Hand-over after the visit to the fencing and site-service customer.

They fit out vans for crews who cut bolts, rod, chain and fence wire all day. They want a two-handed bolt cutter whose edges meet in the middle of the work. Volume: 30,000 a year.

**Work to be cut**
- 5/16 in (7.9 mm) rod up to 31 HRC, 1/4 in (6.35 mm) up to 42 HRC, 7/32 in (5.6 mm) up to 48 HRC. These are stock sizes.
- At least 12 mm of free edge, to reach chain links.
- Their purchasing rule asks for edges of 57 to 62 HRC.

**User**
- One person. On the largest rod, one handle may stand on the floor. The push on the other should stay under 600 N at the middle of the grip.
- Gloved hands: at least 100 mm of grip, and at least 35 mm between the grips when shut.
- Crews must be able to reset the edges for wear with ordinary keys.

**Size and mass**
- It goes, shut, into the 14-inch pockets already in the vans: 360 mm long and 165 mm wide inside.
- No more than 1.8 kg.

**Conditions**
- Rain, mud and knocks. Crews will grease the joints. No work on live cables.

**Maker**
- A hand-tool forge that assembles by hand.
- It uses strip and plate at rolled thickness, which scatters by nearly 0.3 mm either way, and has no room for grinding plate faces flat.

# The design

**What the rod asks of the hands**

A 7.9 mm rod has 49 mm² of section. At 31 HRC it shears at about 590 MPa, so the cut takes 49 × 590 ≈ 29 kN. The harder, thinner rods need less (about 26 and 24 kN). I take 29 kN at 20 mm ahead of the jaw pivots as the rated case. Against 600 N that asks for 48:1 through the whole cut, in a tool under 360 mm long.

**Getting the ratio into a 14-inch pocket**

I name the pivots A (jaw to straps), B (jaw to lever), C (lever to lever), D (lever to handle head) and E (head to head).

| Choice | Taken | Alternative | Why it loses |
|---|---|---|---|
| Force path | Handles, extra levers, jaws | Handles straight on the jaw toggle | With the same jaws and toggle in 360 mm, mid grip lies 198 mm from C. Mid-stroke ratio is 198/19.4 × 54/20 ≈ 28, so 1,050 N before friction |
| Keeping jaws in step | Loose roller between them | Full-thickness tooth and gap | Left and right jaws would differ |
| Jaw side play | Set by the nut | Fixed bolt shoulder | Two straps of 6 ±0.27 mm give up to 1.1 mm of play, more than the 0.4 mm edge lands |
| Handle | Tube on a forged head | Solid 19 mm bar | 177 mm² × 118 mm more steel is 164 g a side: 1.93 kg in all. A 15.5 mm bar stays in the limit but still adds about 0.1 kg and needs a much longer forging |

As the edges shut, the ratio from mid grip is 173/55 × 76/13 × 54/20 ≈ 50. It falls to about 38 at mid stroke, where the toggle stands further from straight. So the rated cut takes 29,000/38 ≈ 760 N, and I estimate up to 900 N with pin friction. I size the handles for 900 N. The price of the extra levers is a swing of 131°, with the hands about 360 mm apart when open.

**Jaws that cannot slide past each other**

The linkage alone would let the head flop sideways, one edge sliding along the other. A 5 × 8 mm roller in a half-round seat in each jaw stops that. It is in line with the strap bolts at half swing, and the jaws fall away by 8° beside it so that they can rock.

Each edge is a 74° wedge with a 0.4 mm land, and about 15 mm of it is free of the straps. The tail force is 29 × 20/54 = 10.7 kN. At the strap bolt the jaw carries 580 N·m, which gives 580,000 × 11.9/11,200 ≈ 620 MPa beside the seat before any notch effect. I estimate a peak near 1,170 MPa against a yield of about 1,300. The body must therefore be tough, so it is tempered to 44 HRC and only the edge is hardened further. A wide throat ahead of the seat and a hollow behind it lead the stress past it.

**Straps and the play between them**

Each strap bolt holds 29 + 10.7 = 39.7 kN, or 19.9 kN per strap. The bolt's shank is 19.4 mm long and ends 0.7 mm inside the rear strap, so the locknut can always take up the play. It is run up until the jaw drags, then backed off a twelfth of a turn: 1.25/12 = 0.1 mm. About 5.1 mm of shank bears in the rear strap, at 19,900/(11 × 5.1) ≈ 355 MPa. I estimate a peak near 1,040 MPa at that strap's hole against a yield of about 1,200, still to be tested. Both peaks, here and at the jaw's seat, are for a single cut. Crews cut all day, so the fatigue life at both places has to be worked out before release, and the jaw or strap made thicker if it falls short.

Rocking jaws would work the bolts round. A plate with twelve-point holes keys both hexagon heads.

**Levers, handles and stops**

The lever forks are slit by an 80 mm disc: 8.4 mm wide for the 8 mm jaw tail and tongue, and 10 mm for the 9 mm handle head. The handle heads' 13 mm boss at E cannot enter the 10 mm slot, so the lever arms arch over it. Link bolt shanks are 0.3 mm longer than their stacks, so that a tight nut does not clamp a joint. As-forged faces can scatter by more than that, so the levers and the boss at E have to be coined or faced to thickness, which isn't in the model yet.

An M5 stop screw in one handle head meets a pad on the other just as the edges touch. It takes the shock when the rod breaks and keeps the toggle short of dead centre. A second screw locks it, and both are reached with a 2.5 mm key through the head's outer edge. On opening, two noses on the heads meet.

The handles start 34 mm off the centre line and splay by 11°. From 28 mm the grips would come within about 25 mm of each other with all the wear taken up; 6 mm more a side makes that 25 + 2 × 6 = 37 mm and still fits the pocket's width.

**Materials and processes at 30,000 a year**

| Piece | Material | Process, and what it asks |
|---|---|---|
| Jaws (2, alike) | 50CrMo4 | Forged, coined, tempered, reamed, milled, edge induction hardened, ground: draft, and a throat for the wheel to run out |
| Straps | 42CrMo4 | Blanked, drilled and reamed in a jig, hardened, honed: thickness left as rolled |
| Lock plate | S355, zinc plated | Progressive die: play round the bolt heads |
| Levers | 42CrMo4, zinc plated | Forged, coined or faced, and slit: slot floors that a disc can reach |
| Handle heads | C45, powder coated | Forged, boss coined or faced, hardened, spigot turned, lap milled: one forging for both |
| Tubes | S355, powder coated | Sawn, mouth reamed, dented after pressing on |
| Grips | NBR | Injection moulded over a core |
| Bolts | 16MnCr5 | Cold headed, trimmed, rolled, case hardened, ground |

Bought: roller, M6 and M8 locknuts and washers, stop and lock screws, centre screw, toothed washer.

**Putting it together in a nest**

1. Lay the jaws on the rear strap, drop in the roller, and add the front strap and strap bolts.
2. Fit the lock plate, toothed washer and centre screw, then the strap washers and nuts, and set the play.
3. Press and dent the tubes on the handle heads. Bolt the heads at E, and run in the stop and lock screws.
4. Fit the levers and bolt them at C and D.
5. Slide in the cutter head and bolt it at B.
6. Push on the grips, set the edge gap (the lock screw comes out for this) and make a test cut. If the shut tool is then wider than 165 mm, grind the edges back a little and set the gap again.

**Check against the brief**

| Target | Verdict |
|---|---|
| Three rod sizes | To be tested. Fully open, the edges stand about 8.1 mm apart 20 mm ahead of the jaw pivots, so the largest rod only just enters that deep |
| Free edge 12 mm | Met: about 15 mm |
| Edge 57 to 62 HRC | Lower limit met: 50CrMo4 induction hardens to at least 58 HRC. The upper isn't shown: the temper that keeps the edge to 62 HRC has to be set on samples. The 42CrMo4 of the straps and levers would give a tough body but is sure of only 53 HRC at the edge. The price is one more steel for the forge to stock, and the jaws' toughness has to be tested |
| Push under 600 N | Missed: up to 900 N at mid grip, about 700 N at the grip ends (estimates). The user leans on it, but 900 N is the whole weight of a 92 kg person. Getting under 600 N puts mid grip 173 × 900/600 ≈ 260 mm from E, so the handles grow by about 90 mm and outgrow the pocket. Question to the buyer: which of the two limits gives way? |
| Grip 100 mm | Met: 119 mm long, about 104 mm between the crests of collar and knob |
| 35 mm between grips | Met: about 54 mm on new edges, and about 37 mm with all the wear taken up |
| Reset with ordinary keys | Met, but eight turns of the screw close the edges by only about 0.46 mm |
| Pocket 360 × 165 mm | Met: 355 × 159 mm, and about 357 mm long with the wear taken up. Edges that touch early need the stop screw further in, and each turn adds 0.8/46.5 × 217 ≈ 3.7 mm of width, so there is room for one and a half turns |
| 1.8 kg | Met: 1.6 kg |
| Rain, mud and knocks | To be tested. Most steel pieces are coated or blackened, but no joint is sealed, so it depends on grease |

Other weak spots:
- Pin play leaves an estimated 0.15 mm between the edges on the work, while at rest they just touch. If soft fence wire hangs by that in the test cut, the stop screw has to go about 2.5 turns further out.
- A strap nut run up hard and not backed off clamps its jaw.
- Link nuts need two spanners.
- The grips have no vent, so air is trapped as they are pushed on. They need one through the closed end.
- The grips are no insulation, and the model has no warning against live cables yet. The handles need one.

The model that follows has handles that fit the pocket, not the longer ones that the push asks for. I hold its release until the changes named above are made, the fatigue life is worked out, the tests are passed and the buyer has answered on the push.

design.py (build123d, millimetres) builds the pieces and their assembly, and ends with product, the parts list, where each made piece names the folder of its shop programs. Its other words: bodies: what moves as one, the first standing still; joins: how the copies of a body hold; joints: a tree, each at 0 in the pose drawn; after: joints that move first; holds_by: the pair that keeps a setting, or hand, or load; stops: copies that meet at the end of a range; loops: pins that close a linkage; order: each copy with the way it comes from, and how far; show: about six seconds of the product at work; stands: false if it is held, hung or bolted down; set: formed after fitting; comes_out: pulls right out; along: threaded on before the wire is fixed; yearly: how many are made in a year; spec: the ratings, loads, sizes and flows of such a product.

FILE: design.py
"""Bolt cutter, 14 inch, centre cut, double compound action, lying shut.

Pivots: A jaw to straps, B jaw to lever, C lever to lever, D lever to handle head, E head to head.
From mid grip the hands' force reaches the work 38-fold at mid stroke and 50-fold as the edges shut, less friction.
The tips open 15 mm.
Links are drawn for the +y side about their middle plane; those of the other side are turned over.
"""
from math import acos, asin, atan2, cos, degrees, hypot, radians, sin, tan

from build123d import *


# Pivots (x, y)
A, B, C, D, E = (0, 18.25), (-54, 22), (-67, 0), (-143, 12.5), (-88, 0)
STRAP_HOLE, LINK_HOLE = 11, 8
PIN_PLAY = {STRAP_HOLE: 0.03, LINK_HOLE: 0.05}  # ground shanks, greased, in reamed or honed holes
SIDE_PLAY = 0.1  # of the jaws between the straps, as set by the strap nuts, and in the handle heads' lap
END_PLAY = 0.3  # by which a link bolt's shank is longer than its stack
TAKE_UP = 0.7  # by which a strap bolt's shank ends inside the rear strap, so that its nut can set the play

# Forgings. An outline is a belt round circles (x, y, r), counterclockwise; r < 0 is a hollow curve.
DRAFT, STEP_DRAFT, EDGE_R = 5, 25, 1

# Jaw, about the point between the strap bolts
# The forging is coined, and quenched and tempered to 44 HRC, before it is drilled; only the edge is then induction hardened.
JAW_T, JAW_WEB_T = 8, 7
# The edges butt on narrow lands. They just touch at the stop, and the pins' play parts them by 0.15 on the work.
BEVEL, LAND = 37, 0.4
THROAT_X = 9.5  # a wide hollow under the straps, where the bevels run out; it leads the stress past the roller's seat
JAW = [(*B, 8), (-18, 0.5, -6.5), (-8.5, 2.5, 3), (1.5, 1.5, 2), (THROAT_X, -0.2, -6), (17.5, 1.6, 2),
       (30.5, 1.6, 2), (33, 4, 2.5), (7.5, 2, 27.5), (-5, -120.5, 150), (-45.5, 32, -5)]
TAIL_PANEL = [(-25.5, 3, 3), (-20, 9.5, -2.5), (-20, 15.5, 3), (-19.5, 20, 3), (-18, 26, -2.5), (-23.5, 33, 3),
              (-41, 33, 3), (-47, 24.5, -4), (-42.5, 19.5, 2.5), (-46.5, 15.5, -2.5), (-44, 7, 3)]
NOSE_PANEL = [(20.5, 17, 5), (40, 15, 3), (40, 33, 3), (17.5, 33, 3)]
# Equalizer: a roller, shut in by the straps, lies in a seat of each jaw; at half swing it is in line with the strap bolts
ROLLER_D, SEAT_D, MESH_ANGLE = 5, 5.1, 6.5
RELIEF_L, RELIEF_ANGLE = 13, 8  # the jaws fall away each side of the seat, so that they can rock
MESH = Pos(*A) * Rot(Z=-MESH_ANGLE) * Pos(0, -A[1])

# Straps and lock plate: corners (x, y, r) of one half. The rear strap has no hole for the centre screw
STRAP_T, LOCK_T = 6, 2  # the straps keep the strip's thickness as rolled
STRAP = [(18.5, 0, 105), (13, 26, 3), (0.5, 29.5, 30), (-12, 27, 2)]
LOCK_PLATE = [(18, 0, 105), (12.5, 25.5, 3), (0.5, 29, 28), (-11, 26, 3)]
LOCK_PLAY, LOCK_HOLE = 0.3, 5.5

# Lever, about C
LEVER_T, ARM_T = 17, 20
LEVER_B, LEVER_D = (B[0] - C[0], B[1]), (D[0] - C[0], D[1])
LEVER = [(0, 0, 9.5), (16, 6.5, -7.5), (*LEVER_B, 8), (-39, -11, 45), (-71.5, 12, 12), (*LEVER_D, 8),
         (-33, -7.5, -25), (-25, 2.5, -15)]
LEVER_STEP = [(-14.5, 16.5, -3), (-17, 7, 3), (-12, -12, 3), (25, -12, 3), (25, 38, 3), (-13.5, 38, 3)]
TONGUE_R, TONGUE_Y, TONGUE_CHAMFER = 10.5, 7, 0.8
# The forks are slit by a disc cutter whose centre runs between two points
DISC_D, SHORT_SLOT, LONG_SLOT = 80, JAW_T + 0.4, 10
TAIL_SLIT, TOGGLE_SLIT, ARM_SLIT = [(27, 68), (57, -6)], [(66, 58), (3, -52)], [(-125, -20), (-51.5, 0)]

# Handle head, about E
HEAD_T, HEAD_WEB_T, BOSS_T = 9, 6, 13
HEAD_D = (D[0] - E[0], D[1])
EYE_R, LAP_R, NOSE, PAD_Y = 10, 11, (3.5, 12.5, 2), 4.5
HANDLE_HEAD = [(0, 0, EYE_R), (6, 10, -1.5), NOSE, (-26.5, -5.5, 35), (-75.5, 41.7, 2), (-79, 27, 2), (-77.5, 9, -14.5),
               (*HEAD_D, 7.5), (-46, PAD_Y + 3, 3), (-38, 0, -6), (-13.5, 1.5, -3.5)]
HEAD_PANEL = [(-19, 18, 4), (-7, -7, -20), (10, 11, 3), (10, 38, 3), (-36, 38, 3)]
HANDLE_ANGLE, SEAM = 11, (-76.5, 34)
HANDLE = Pos(*SEAM) * Rot(Z=180 - HANDLE_ANGLE)  # x runs from the seam down the tube
CONE = [(-20, 3), (-10, 7.5), (0, 9.5)]
SEAM_CHAMFER = 0.4
# The spigot is pressed into the tube's reamed mouth, whose countersink clears the root's radius
SPIGOT_D, SPIGOT_L, SPIGOT_FIT, SPIGOT_LEAD, ROOT_R = 15.5, 32, 0.06, 1, 1
STOP_X, STOP_D = -46.5, 5
# The stop screw is set by a 2.5 mm key through the outer edge, and a lock screw is jammed against its back
STOP_L, JAM_L, KEY_HOLE, KEY_HOLE_Y = 16, 5, 5.5, 22

# Tube and grip, along the handle
TUBE_D, DENT_X, DENT_DEPTH = 19, 20.5, 1.2
TUBE_WALL, TUBE_L, MOUTH_L, MOUTH_D, GRIP_STRETCH = 2, 150, 35, 17, 1.2
NOTCH_R = 4  # the dent fills one of two notches forged across the spigot, so that the tube can neither turn nor slide
DENT_R = NOTCH_R - (TUBE_D - SPIGOT_D) / 2
DENT_Y = TUBE_D / 2 + DENT_R - DENT_DEPTH
GRIP_X, GRIP_LEAD = 38.5, 1
GRIP = [(0, 11.5), (1.5, 14.4), (4.2, 15.5), (7.5, 14.4), (11, 13.7), (17, 14.2), (27, 14.9), (50, 15.8), (77, 15.3),
        (92, 14.4), (98, 14.1), (103, 15.5), (108.5, 17.5), (114.5, 14.8), (117.5, 9), (119, 0)]

# Link bolts: each locknut is tightened through its washer on the shank's end, and leaves the links free.
# Strap bolts: the lock plate holds the head; the locknut is run up until the jaw drags, then backed off a twelfth of a turn.
# Hexagons take a 10 mm and a 1/2 inch spanner; threads are ISO metric coarse.
LINK_AF, LINK_HEAD_H = 10, 3.5
STRAP_AF, STRAP_HEX_H, CROWN_D, CROWN_H = 12.7, 2.2, 12.2, 5  # a round crown on a low hexagon, which the lock plate keys
M5, M6, M8 = (5, 0.8), (6, 1), (8, 1.25)  # diameter, pitch
SHANK_CHAMFER, NECK_ROOT = 0.2, 0.3
WASHERS, PLAIN_T = {M6: (6.4, 12), M8: (8.4, 16)}, 1.6  # ISO 7089: bore, outside; thickness
NUTS = {M6: (10, 5.2, 7), M8: (13, 6.8, 9.2)}  # ISO 7040: across flats, hexagon, height
SCREW_D, SCREW_L, SCREW_HEAD_D, SCREW_HEAD_H, SCREW_SLOT = 5, 8, 8.5, 3.3, (1.2, 1.3)
WASHER_D, WASHER_BORE, WASHER_T, WASHER_TEETH = 10, 5.3, 0.6, 8  # drawn pressed flat

STRAP_Z = (JAW_T + SIDE_PLAY) / 2
STRAP_TOP = STRAP_Z + STRAP_T
MID_Z = STRAP_TOP + PLAIN_T + NUTS[M8][2] + M8[1]
SWING = 2 * degrees(atan2(NOSE[1], NOSE[0]) - asin(NOSE[2] / hypot(*NOSE[:2])))  # until the noses meet


def tangents(circles, offset=0):
    """The straight runs (start, end) of the belt from each circle to the next."""
    runs = []
    for (x0, y0, r0), (x1, y1, r1) in zip(circles, circles[1:] + circles[:1]):
        way = Vector(x1 - x0, y1 - y0)
        out = way.normalized().rotate(Axis.Z, -degrees(acos((r0 - r1) / way.length)))
        runs.append((Vector(x0, y0) + out * (r0 + offset), Vector(x1, y1) + out * (r1 + offset)))
    return runs


def belt(circles, offset=0):
    """The face inside the belt."""
    runs = tangents(circles, offset)
    with BuildSketch() as sketch:
        with BuildLine():
            for (start, end), (onward, _) in zip(runs, runs[1:] + runs[:1]):
                Line(start, end)
                if end != onward:
                    TangentArc(end, onward, tangent=end - start)
        make_face()
    return sketch.face()


def rounded(corners):
    """The face inside corners (x, y, r)."""
    with BuildSketch() as sketch:
        with BuildLine():
            FilletPolyline([c[:2] for c in corners], radius=[c[2] for c in corners], close=True)
        make_face()
    return sketch.face()


def both_halves(corners):
    return corners + [(x, -y, r) for x, y, r in corners[:0:-1]]


def lock_notches():
    """Corners of the twelve-point hole that keys a strap bolt's head."""
    flat = (STRAP_AF + LOCK_PLAY) / 2
    sizes = [(flat / cos(radians(30)), 0.6), (flat / cos(radians(15)), 1.8)] * 12
    return [(r * cos(radians(15 * k)), r * sin(radians(15 * k)), corner) for k, (r, corner) in enumerate(sizes)]


def drafted(outline, thickness, edge=EDGE_R):
    """What one die forms of a plate."""
    with BuildPart() as half:
        extrude(belt(outline), amount=thickness / 2, dir=(0, 0, 1), taper=DRAFT)
        if edge:
            fillet(half.edges().group_by(Axis.Z)[-1], edge)
    return half.part


def forged_plate(outline, thickness, web, panels, stock=0, edge=EDGE_R):
    """A plate with draft, sunk to the web's thickness in its panels."""
    floor = web / 2 - EDGE_R - 0.2
    with BuildPart() as plate:
        add(drafted(outline, thickness + 2 * stock, edge))
        for panel in panels:
            foot = belt(panel, -(thickness / 2 - floor) * tan(radians(STEP_DRAFT)))
            top = belt(panel, (stock + 0.2) * tan(radians(STEP_DRAFT)))
            loft([Pos(Z=floor) * foot, Pos(Z=thickness / 2 + stock + 0.2) * top], ruled=True, mode=Mode.SUBTRACT)
        add(drafted(outline, web))
        mirror(about=Plane.XY)
    return plate.part


def jaw_forging(stock=0):
    with BuildPart() as forging:
        add(forged_plate(JAW, JAW_T, JAW_WEB_T, [TAIL_PANEL, NOSE_PANEL], stock, edge=stock))
        land = LAND / 2 + stock / cos(radians(BEVEL))
        rise = land + JAW_T * tan(radians(BEVEL))
        with BuildSketch(Plane.YZ.offset(THROAT_X)):
            with Locations((-JAW_T, 0)):
                Polygon((0, 0), (JAW_T - stock, 0), (JAW_T - stock, land - stock * tan(radians(BEVEL))), (2 * JAW_T, rise), (0, rise), align=None)
            mirror(about=Plane.XZ)
        extrude(amount=30, mode=Mode.SUBTRACT)
    return forging.part


def make_jaw():
    rise = RELIEF_L * tan(radians(RELIEF_ANGLE))
    with BuildPart() as jaw:
        add(jaw_forging())
        with BuildSketch(MESH):
            Polygon((0, 0), (-RELIEF_L, rise), (-RELIEF_L, -SEAT_D), (RELIEF_L, -SEAT_D), (RELIEF_L, rise), align=None)
            Circle(SEAT_D / 2)
        extrude(amount=JAW_T, both=True, mode=Mode.SUBTRACT)
        with Locations(A):
            Hole(STRAP_HOLE / 2)
        with Locations(B):
            Hole(LINK_HOLE / 2)
    return jaw.part


def make_roller():
    with BuildPart() as roller:
        Cylinder(ROLLER_D / 2, JAW_T)
        chamfer(roller.edges().filter_by(GeomType.CIRCLE), 0.2)
    return roller.part


def make_rear_strap():
    with BuildPart() as strap:
        extrude(rounded(both_halves(STRAP)), amount=STRAP_T, dir=(0, 0, 1))
        with Locations(A, (A[0], -A[1])):
            Hole(STRAP_HOLE / 2)
    return strap.part


def make_strap():
    with BuildPart() as strap:
        add(make_rear_strap())
        Hole(SCREW_D / 2)
    return strap.part


def make_lock_plate():
    with BuildPart() as plate:
        with BuildSketch():
            add(rounded(both_halves(LOCK_PLATE)))
            with Locations(A, (A[0], -A[1])):
                add(rounded(lock_notches()), mode=Mode.SUBTRACT)
            Circle(LOCK_HOLE / 2, mode=Mode.SUBTRACT)
        extrude(amount=LOCK_T)
    return plate.part


def lever_forging():
    return forged_plate(LEVER, ARM_T, LEVER_T, [LEVER_STEP])


def slit_lever(short_slit):
    with BuildPart() as lever:
        add(lever_forging())
        for ends, width in ((short_slit, SHORT_SLOT), (ARM_SLIT, LONG_SLOT)):
            extrude(belt([(*end, DISC_D / 2) for end in ends]), amount=width / 2, both=True, mode=Mode.SUBTRACT)
        with Locations((0, 0), LEVER_B, LEVER_D):
            Hole(LINK_HOLE / 2)
    return lever.part


def make_fork_lever():
    return slit_lever(TOGGLE_SLIT)


def make_tongue_lever():
    with BuildPart() as relief:
        with BuildSketch(Plane.XY.offset(JAW_T / 2)):
            Circle(TONGUE_R)
            with Locations((0, TONGUE_Y)):
                Rectangle(3 * TONGUE_R, 2 * TONGUE_R, align=(Align.CENTER, Align.MAX))
        extrude(amount=LEVER_T / 2)
        with Locations((0, 0, LEVER_T / 2 - TONGUE_CHAMFER)):
            Cone(TONGUE_R, TONGUE_R + 1, 1, align=(Align.CENTER, Align.CENTER, Align.MIN))
        mirror(about=Plane.XY)
    with BuildPart() as lever:
        add(slit_lever(TAIL_SLIT))
        add(relief.part, mode=Mode.SUBTRACT)
    return lever.part


def head_forging():
    """The handle head up to its seam, and a little stock beyond."""
    with BuildPart() as forging:
        add(forged_plate(HANDLE_HEAD, HEAD_T, HEAD_WEB_T, [HEAD_PANEL]))
        with BuildPart() as boss:
            with BuildSketch():
                Circle(EYE_R)
            extrude(amount=-BOSS_T / 2, taper=DRAFT)
            fillet(boss.edges().sort_by(Axis.Z)[0], EDGE_R)
        with BuildSketch(Plane(HANDLE)):
            with BuildLine():
                ThreePointArc(*CONE)
                Polyline(CONE[-1], (1, CONE[-1][1]), (6, 0), (CONE[0][0], 0), CONE[0])
            make_face()
        revolve(axis=Axis.X.located(HANDLE))
    return forging.part


def spigot_profile():
    """(x, r) from the tip over the root's corner and the shoulder to the seam's chamfer."""
    r, rim = (SPIGOT_D + SPIGOT_FIT) / 2, TUBE_D / 2 - SEAM_CHAMFER
    return [(SPIGOT_L, r - SPIGOT_LEAD), (SPIGOT_L - 2 * SPIGOT_LEAD, r), (0, r), (0, rim), (-3, rim + 3)]


def notch(side):
    """The hollow across one side of the spigot, with the dies' draft."""
    with BuildPart() as hollow:
        with BuildSketch():
            with Locations((DENT_X, side * DENT_Y)):
                Circle(NOTCH_R)
        extrude(amount=TUBE_D / 2, both=True, taper=-DRAFT)
    return hollow.part


def make_handle_head():
    profile = spigot_profile()
    with BuildPart() as head:
        add(head_forging())
        with BuildSketch(Plane(HANDLE)):
            Polygon(*profile, (SPIGOT_L, profile[-1][1]), align=None)
        revolve(axis=Axis.X.located(HANDLE), mode=Mode.SUBTRACT)
        with BuildSketch(Plane(HANDLE)) as spigot:
            Polygon((-1, 0), (SPIGOT_L, 0), *profile[:4], (-1, profile[3][1]), align=None)
            fillet(spigot.vertices().sort_by_distance(profile[2])[0], ROOT_R)
        revolve(axis=Axis.X.located(HANDLE))
        add([HANDLE * notch(side) for side in (1, -1)], mode=Mode.SUBTRACT)
        with BuildSketch(Plane.XY.offset(-SIDE_PLAY / 2)):
            Circle(LAP_R)
        extrude(amount=HEAD_T, mode=Mode.SUBTRACT)
        with Locations((0, 0), HEAD_D):
            Hole(LINK_HOLE / 2)
    return head.part


def make_stop_handle_head():
    with BuildPart() as head:
        add(make_handle_head())
        with Locations(Plane((STOP_X, 2 * KEY_HOLE_Y, 0), z_dir=(0, 1, 0))):
            CounterBoreHole(STOP_D / 2, KEY_HOLE / 2, KEY_HOLE_Y)
    return head.part


def tube_blank():
    with BuildPart() as tube:
        with BuildSketch(Plane.YZ):
            Circle(TUBE_D / 2)
            Circle(TUBE_D / 2 - TUBE_WALL, mode=Mode.SUBTRACT)
        extrude(amount=TUBE_L)
        with Locations(Plane((0, 0, 0), z_dir=(-1, 0, 0))):
            CounterSinkHole(SPIGOT_D / 2, MOUTH_D / 2, MOUTH_L, counter_sink_angle=90)
    return tube.part


def make_tube():
    """A round punch, lying across the tube, dents its wall onto the floor of the spigot's notch."""
    with BuildPart() as tube:
        add(notch(-1))
        with BuildSketch(Plane.YZ):
            Circle((TUBE_D - TUBE_WALL) / 2)
        extrude(amount=TUBE_L, mode=Mode.INTERSECT)
        add(tube_blank())
        with Locations((DENT_X, -DENT_Y)):
            Cylinder(DENT_R, TUBE_D, mode=Mode.SUBTRACT)
    return tube.part


def make_grip():
    bore, depth = (TUBE_D - GRIP_STRETCH) / 2, TUBE_L - GRIP_X
    with BuildPart() as grip:
        with BuildSketch():
            with BuildLine():
                Spline(*GRIP, tangents=((0, 1), (0, -1)), tangent_scalars=(1, 1))
                Polyline(GRIP[-1], (depth, 0), (depth, bore), (GRIP_LEAD, bore), (0, bore + GRIP_LEAD), GRIP[0])
            make_face()
        revolve(axis=Axis.X)
    return grip.part


def shank_profile(hole, grip, thread, take_up=0, rolled=True):
    """(r, z) from under the head: bearing shank, shoulder, neck, and a thread that ends one pitch past the nut. The grip reaches to the washer."""
    d, pitch = thread
    shank, neck = (hole - PIN_PLAY[hole]) / 2, (d - 0.65 * pitch) / 2
    crest = d / 2 if rolled else neck
    length = grip - take_up
    start, tip = -length - pitch, -grip - PLAIN_T - NUTS[thread][2] - pitch
    return [(shank, 0), (shank, SHANK_CHAMFER - length), (shank - SHANK_CHAMFER, -length), (neck + NECK_ROOT, -length),
            (neck, -length - NECK_ROOT), (neck, start), (crest, start), (crest, tip + crest - neck + 0.3), (neck - 0.3, tip), (0, tip)]


def link_head_profile():
    """(r, z) before the hexagon is trimmed."""
    rim = LINK_AF / 2 / cos(radians(30)) + 0.2
    return [(0, LINK_HEAD_H), (LINK_AF / 2 - 0.2, LINK_HEAD_H), (rim, LINK_HEAD_H - 0.6), (rim, 0)]


def strap_head_profile():
    rim, crown = STRAP_AF / 2 / cos(radians(30)) + 0.2, CROWN_D / 2
    return [(0, CROWN_H), (crown - 0.4, CROWN_H), (crown, CROWN_H - 0.4), (crown, STRAP_HEX_H + 0.8), (rim, STRAP_HEX_H), (rim, 0)]


def bolt(head_profile, flats, hole, grip, thread, take_up=0):
    with BuildPart() as part:
        with BuildSketch(Plane.XZ):
            Polygon(*head_profile, *shank_profile(hole, grip, thread, take_up), align=None)
        revolve(axis=Axis.Z)
        with BuildSketch():
            RegularPolygon(flats / 2, 6, major_radius=False)
        extrude(amount=2 * grip, both=True, mode=Mode.INTERSECT)
    return part.part


def link_bolt(stack):
    return bolt(link_head_profile(), LINK_AF, LINK_HOLE, stack + END_PLAY, M6)


def make_handle_bolt():
    return link_bolt(BOSS_T)


def make_toggle_bolt():
    return link_bolt(LEVER_T)


def make_arm_bolt():
    return link_bolt(ARM_T)


def make_strap_bolt():
    return bolt(strap_head_profile(), STRAP_AF, STRAP_HOLE, 2 * STRAP_TOP, M8, TAKE_UP)


def make_washer(thread):
    bore, outside = WASHERS[thread]
    with BuildPart() as washer:
        Cylinder(outside / 2, PLAIN_T, align=(Align.CENTER, Align.CENTER, Align.MIN))
        Hole(bore / 2)
    return washer.part


def make_locknut(thread):
    flats, hexagon, height = NUTS[thread]
    with BuildPart() as nut:
        with BuildSketch():
            RegularPolygon(flats / 2, 6, major_radius=False)
        extrude(amount=hexagon)
        with BuildSketch(Plane.XZ):
            Polygon((0, 0), (flats / 2, 0), (0.6 * flats, 0.08 * flats), (0.6 * flats, hexagon - 0.08 * flats), (flats / 2, hexagon), (0, hexagon), align=None)
        revolve(axis=Axis.Z, mode=Mode.INTERSECT)
        with Locations((0, 0, hexagon)):
            Cone(0.47 * flats, 0.4 * flats, height - hexagon, align=(Align.CENTER, Align.CENTER, Align.MIN))
        Hole(thread[0] / 2)
    return nut.part


def make_set_screw(length):
    with BuildPart() as screw:
        Cylinder(STOP_D / 2, length, align=(Align.CENTER, Align.CENTER, Align.MAX))
        chamfer(screw.edges().sort_by(Axis.Z)[0], 0.6)
        with BuildSketch():
            RegularPolygon(STOP_D / 4, 6, major_radius=False)
        extrude(amount=-3, mode=Mode.SUBTRACT)
    return screw.part


def make_centre_screw():
    with BuildPart() as screw:
        Cylinder(SCREW_HEAD_D / 2, SCREW_HEAD_H, align=(Align.CENTER, Align.CENTER, Align.MIN))
        fillet(screw.edges().sort_by(Axis.Z)[-1], 1.5)
        with Locations((0, 0, SCREW_HEAD_H)):
            Box(SCREW_HEAD_D, SCREW_SLOT[0], 2 * SCREW_SLOT[1], mode=Mode.SUBTRACT)
        Cylinder(SCREW_D / 2, SCREW_L, align=(Align.CENTER, Align.CENTER, Align.MAX))
    return screw.part


def make_toothed_washer():
    with BuildPart() as washer:
        with BuildSketch():
            Circle(SCREW_HEAD_D / 2)
            with PolarLocations(WASHER_D / 2 - 1, WASHER_TEETH):
                Rectangle(2, 1.8)
            Circle(WASHER_BORE / 2, mode=Mode.SUBTRACT)
        extrude(amount=WASHER_T)
    return washer.part


def at(pivot, side=1, z=0):
    """A pivot in the product, on the +y (1) or -y (-1) side, z above the middle plane."""
    return (pivot[0], side * pivot[1], MID_Z + z)


def copies(piece, *numbers):
    return [f"{piece}-{n}" for n in numbers]

if __name__ == "__main__":
    over, centre = Rot(X=180), (0, 0)
    jaw, strap_bolt, tube, grip = make_jaw(), make_strap_bolt(), make_tube(), make_grip()
    toggle_bolt, arm_bolt = make_toggle_bolt(), make_arm_bolt()
    small_nut, large_nut, small_washer, large_washer = make_locknut(M6), make_locknut(M8), make_washer(M6), make_washer(M8)
    handles = [Pos(at(E)) * Pos(SEAM[0], side * SEAM[1]) * Rot(Z=180 - side * HANDLE_ANGLE) for side in (1, -1)]
    link_pivots = [(B, 1, LEVER_T), (B, -1, LEVER_T), (C, 1, LEVER_T), (D, 1, ARM_T), (D, -1, ARM_T), (E, 1, BOSS_T)]
    heads = [Pos(at(pivot, side, t / 2)) for pivot, side, t in link_pivots]
    shoulders = [Pos(at(pivot, side, -t / 2 - END_PLAY)) * over for pivot, side, t in link_pivots]
    assembly = Compound(children=[
        Pos(at(centre, z=-STRAP_TOP)) * make_rear_strap(),  # Rear strap-1
        Pos(at(centre, z=STRAP_Z)) * make_strap(),  # Strap-1
        *[Pos(at(A, side, STRAP_TOP)) * strap_bolt for side in (1, -1)],  # Strap bolt
        *[Pos(at(A, side, -STRAP_TOP)) * over * large_washer for side in (1, -1)],  # Strap washer
        *[Pos(at(A, side, -STRAP_TOP - PLAIN_T)) * over * large_nut for side in (1, -1)],  # Strap nut
        Pos(at(centre, z=STRAP_TOP)) * make_lock_plate(),  # Lock plate-1
        Pos(at(centre, z=STRAP_TOP + LOCK_T)) * make_toothed_washer(),  # Toothed washer-1
        Pos(at(centre, z=STRAP_TOP + LOCK_T + WASHER_T)) * Rot(Z=-35) * make_centre_screw(),  # Centre screw-1
        Pos(at(centre)) * jaw,  # Jaw-1
        Pos(at(centre)) * over * jaw,  # Jaw-2
        Pos(at(centre)) * MESH * make_roller(),  # Roller-1
        Pos(at(C)) * make_tongue_lever(),  # Tongue lever-1
        Pos(at(C)) * over * make_fork_lever(),  # Fork lever-1
        Pos(at(E)) * make_stop_handle_head(),  # Stop handle head-1
        Pos(at(E)) * over * make_handle_head(),  # Handle head-1
        Pos(at(E)) * Pos(STOP_X, STOP_L - PAD_Y) * Rot(X=-90) * make_set_screw(STOP_L),  # Stop screw-1
        Pos(at(E)) * Pos(STOP_X, STOP_L + JAM_L - PAD_Y) * Rot(X=-90) * make_set_screw(JAM_L),  # Lock screw-1
        *[place * tube for place in handles],  # Tube
        *[place * Pos(GRIP_X, 0) * grip for place in handles],  # Grip
        *[place * toggle_bolt for place in heads[:3]],  # Toggle bolt
        *[place * arm_bolt for place in heads[3:5]],  # Arm bolt
        heads[5] * make_handle_bolt(),  # Handle bolt-1
        *[place * small_washer for place in shoulders],  # Link washer
        *[place * Pos(Z=PLAIN_T) * small_nut for place in shoulders],  # Link nut
    ])

# The rated cut, 7.9 mm rod of 31 HRC: force, place, and force at mid grip with the pivots' friction; the user leans on it
CUT_N, CUT_X, HAND_N = 29000, 20, 900
UP, DOWN = [0, 0, 1], [0, 0, -1]
ALONG = [[-cos(radians(HANDLE_ANGLE)), side * sin(radians(HANDLE_ANGLE)), 0] for side in (1, -1)]

product = {
    "name": "Bolt cutter, 14 inch, double compound",
    "yearly": 30000,
    "pieces": {
        "Jaw": {"folder": "jaw", "material": "alloy steel 50CrMo4", "finish": "blackened steel"},
        "Roller": {"bought": "cylindrical roller DIN 5402 5x8", "material": "bearing steel 100Cr6", "finish": "steel"},
        "Rear strap": {"folder": "rear_strap", "material": "alloy steel 42CrMo4", "finish": "blackened steel"},
        "Strap": {"folder": "strap", "material": "alloy steel 42CrMo4", "finish": "blackened steel"},
        "Lock plate": {"folder": "lock_plate", "material": "structural steel S355", "finish": "zinc steel"},
        "Tongue lever": {"folder": "tongue_lever", "material": "alloy steel 42CrMo4", "finish": "zinc steel"},
        "Fork lever": {"folder": "fork_lever", "material": "alloy steel 42CrMo4", "finish": "zinc steel"},
        "Stop handle head": {"folder": "stop_handle_head", "material": "steel C45", "finish": "#c0201e paint"},
        "Handle head": {"folder": "handle_head", "material": "steel C45", "finish": "#c0201e paint"},
        "Tube": {"folder": "tube", "material": "structural steel S355", "finish": "#c0201e paint", "set": True},
        "Grip": {"folder": "grip", "material": "rubber NBR", "finish": "black rubber"},
        "Strap bolt": {"folder": "strap_bolt", "material": "case-hardening steel 16MnCr5", "finish": "blackened steel"},
        "Toggle bolt": {"folder": "toggle_bolt", "material": "case-hardening steel 16MnCr5", "finish": "blackened steel"},
        "Arm bolt": {"folder": "arm_bolt", "material": "case-hardening steel 16MnCr5", "finish": "blackened steel"},
        "Handle bolt": {"folder": "handle_bolt", "material": "case-hardening steel 16MnCr5", "finish": "blackened steel"},
        "Strap nut": {"bought": "ISO7040 M8"},
        "Link nut": {"bought": "ISO7040 M6"},
        "Strap washer": {"bought": "ISO7089 M8"},
        "Link washer": {"bought": "ISO7089 M6"},
        "Stop screw": {"bought": "ISO4026 M5x16", "finish": "blackened steel"},
        "Lock screw": {"bought": "ISO4026 M5x5", "finish": "blackened steel"},
        "Centre screw": {"bought": "slotted cheese head screw ISO 1207 M5x8", "material": "steel", "finish": "zinc steel",
                         "threads": [{"male": True, "d": SCREW_D, "pitch": M5[1], "from": [0, 0, 0], "to": [0, 0, -SCREW_L]}]},
        "Toothed washer": {"bought": "toothed lock washer DIN 6797 A 5.3", "material": "spring steel", "finish": "zinc steel"},
    },
    # the roller and each link bolt with its washer and nut are free to turn in both links, and are listed with one of them
    "bodies": {
        "straps": ["Rear strap-1", "Strap-1"],
        "left jaw": ["Jaw-1", "Roller-1"],
        "right jaw": ["Jaw-2"],
        "left lever": ["Tongue lever-1", "Toggle bolt-1", "Arm bolt-1", *copies("Link washer", 1, 4), *copies("Link nut", 1, 4)],
        "right lever": ["Fork lever-1", "Toggle bolt-2", "Toggle bolt-3", "Arm bolt-2", *copies("Link washer", 2, 3, 5), *copies("Link nut", 2, 3, 5)],
        "left handle": ["Stop handle head-1", "Tube-1", "Grip-1"],
        "stop screw": ["Stop screw-1"],
        "lock screw": ["Lock screw-1"],
        "right handle": ["Handle head-1", "Tube-2", "Grip-2", "Handle bolt-1", "Link washer-6", "Link nut-6"],
    },
    # each tube is pressed on to the shoulder, which grips all round, and then crimped by one dent
    "joins": [["Tube-1", "Stop handle head-1", "crimp"], ["Tube-2", "Handle head-1", "crimp"],
              ["Grip-1", "Tube-1", "press"], ["Grip-2", "Tube-2", "press"]],
    "joints": [
        {"name": "left jaw", "type": "hinge", "on": "straps", "moves": "left jaw", "at": at(A), "axis": UP},
        {"name": "right jaw", "type": "hinge", "on": "straps", "moves": "right jaw", "at": at(A, -1), "axis": DOWN},
        {"name": "left tail", "type": "hinge", "on": "left jaw", "moves": "left lever", "at": at(B), "axis": UP},
        {"name": "right tail", "type": "hinge", "on": "right jaw", "moves": "right lever", "at": at(B, -1), "axis": DOWN},
        {"name": "left arm", "type": "hinge", "on": "left lever", "moves": "left handle", "at": at(D), "axis": UP},
        # 0 is the stop as set on new edges; with the screw backed off for wear they shut up to 8 degrees further
        {"name": "handles", "type": "hinge", "on": "left handle", "moves": "right handle", "at": at(E), "axis": DOWN,
         "range": [-SWING, 0], "holds_by": "hand"},
        # set from 3 turns in to 8 turns out, with the lock screw taken out; it has no stop either way, and outward it leaves by the key hole
        {"name": "edge gap", "type": "screw", "on": "left handle", "moves": "stop screw", "at": at((E[0] + STOP_X, PAD_Y)),
         "axis": [0, 1, 0], "pitch": M5[1], "range": [-3 * 360, 54 * 360], "after": {"handles": -20, "lock": 54 * 360},
         "comes_out": True, "holds_by": ["Lock screw-1", "Stop screw-1"]},
        {"name": "lock", "type": "screw", "on": "left handle", "moves": "lock screw", "at": at((E[0] + STOP_X, PAD_Y)),
         "axis": [0, 1, 0], "pitch": M5[1], "range": [0, 54 * 360], "comes_out": True},
    ],
    "loops": [
        {"between": ["left lever", "right lever"], "at": at(C), "axis": UP},
        {"between": ["right lever", "right handle"], "at": at(D, -1), "axis": UP},
        {"between": ["right jaw", "left jaw"], "type": "slot", "at": at(tuple(MESH.position)), "axis": UP,
         "along": [-sin(radians(MESH_ANGLE)), cos(radians(MESH_ANGLE)), 0]},
    ],
    "stops": [{"joint": "handles", "at": 0, "between": ["Stop screw-1", "Handle head-1"]},
              {"joint": "handles", "at": -SWING, "between": ["Stop handle head-1", "Handle head-1"]}],
    "order": [
        {"group": "cutter head", "steps": [
            {"put": ["Rear strap-1"]},
            {"put": ["Jaw-1"], "from": UP, "travel": 20},
            {"put": ["Jaw-2"], "from": UP, "travel": 20},
            {"put": ["Roller-1"], "from": UP, "travel": 20},
            {"put": ["Strap-1"], "from": UP, "travel": 20},
            {"put": ["Strap bolt-1", "Strap bolt-2"], "from": UP, "travel": 35},
            {"put": ["Lock plate-1"], "from": UP, "travel": 15},
            {"put": ["Toothed washer-1"], "from": UP, "travel": 15},
            {"put": ["Centre screw-1"], "from": UP, "travel": 15},
            {"put": ["Strap washer-1", "Strap washer-2"], "from": DOWN, "travel": 15},
            {"put": ["Strap nut-1", "Strap nut-2"], "from": DOWN, "travel": 15}]},
        {"group": "right handle", "steps": [
            {"put": ["Handle head-1"]},
            {"put": ["Tube-2"], "from": ALONG[1], "travel": 40}]},
        {"put": ["Stop handle head-1"]},
        {"put": ["Tube-1"], "from": ALONG[0], "travel": 40},
        {"put": ["@right handle"], "from": UP, "travel": 25},
        {"put": ["Handle bolt-1"], "from": UP, "travel": 30},
        {"put": ["Link washer-6"], "from": DOWN, "travel": 15},
        {"put": ["Link nut-6"], "from": DOWN, "travel": 15},
        {"put": ["Stop screw-1"], "from": [0, 1, 0], "travel": 45},
        {"put": ["Lock screw-1"], "from": [0, 1, 0], "travel": 30},
        {"put": ["Tongue lever-1"], "from": [0.5, 0.87, 0], "travel": 50},
        {"put": ["Fork lever-1"], "from": [0.5, -0.87, 0], "travel": 50},
        {"put": ["Toggle bolt-3", "Arm bolt-1", "Arm bolt-2"], "from": UP, "travel": 35},
        {"put": copies("Link washer", 3, 4, 5), "from": DOWN, "travel": 15},
        {"put": copies("Link nut", 3, 4, 5), "from": DOWN, "travel": 15},
        {"put": ["@cutter head"], "from": [1, 0, 0], "travel": 30},
        {"put": ["Toggle bolt-1", "Toggle bolt-2"], "from": UP, "travel": 35},
        {"put": copies("Link washer", 1, 2), "from": DOWN, "travel": 15},
        {"put": copies("Link nut", 1, 2), "from": DOWN, "travel": 15},
        {"put": ["Grip-1"], "from": ALONG[0], "travel": 120},
        {"put": ["Grip-2"], "from": ALONG[1], "travel": 120},
    ],
    "stands": False,  # worked in two hands
    "spec": {"size": [356, 160, None], "grams": 1600,
             "work": [{"drive": "handles", "by": "arm", "out": "left jaw", "travel": 12, "newtons": 2 * CUT_N * CUT_X}],  # both jaws' torque, put on one
             "loads": [{"joint": "handles", "newtons": HAND_N},
                       {"on": "Jaw-1", "newtons": CUT_N, "way": [0, 1, 0], "at": at((CUT_X, 1))},
                       {"on": "Jaw-2", "newtons": CUT_N, "way": [0, -1, 0], "at": at((CUT_X, 1), -1)}]},
    "show": [{"move": {"handles": -SWING}, "seconds": 1.5}, {"move": {"handles": 0}, "seconds": 1.5},
             {"move": {"handles": -90}, "seconds": 1.2}, {"move": {"handles": 0}, "seconds": 1.8}],
}
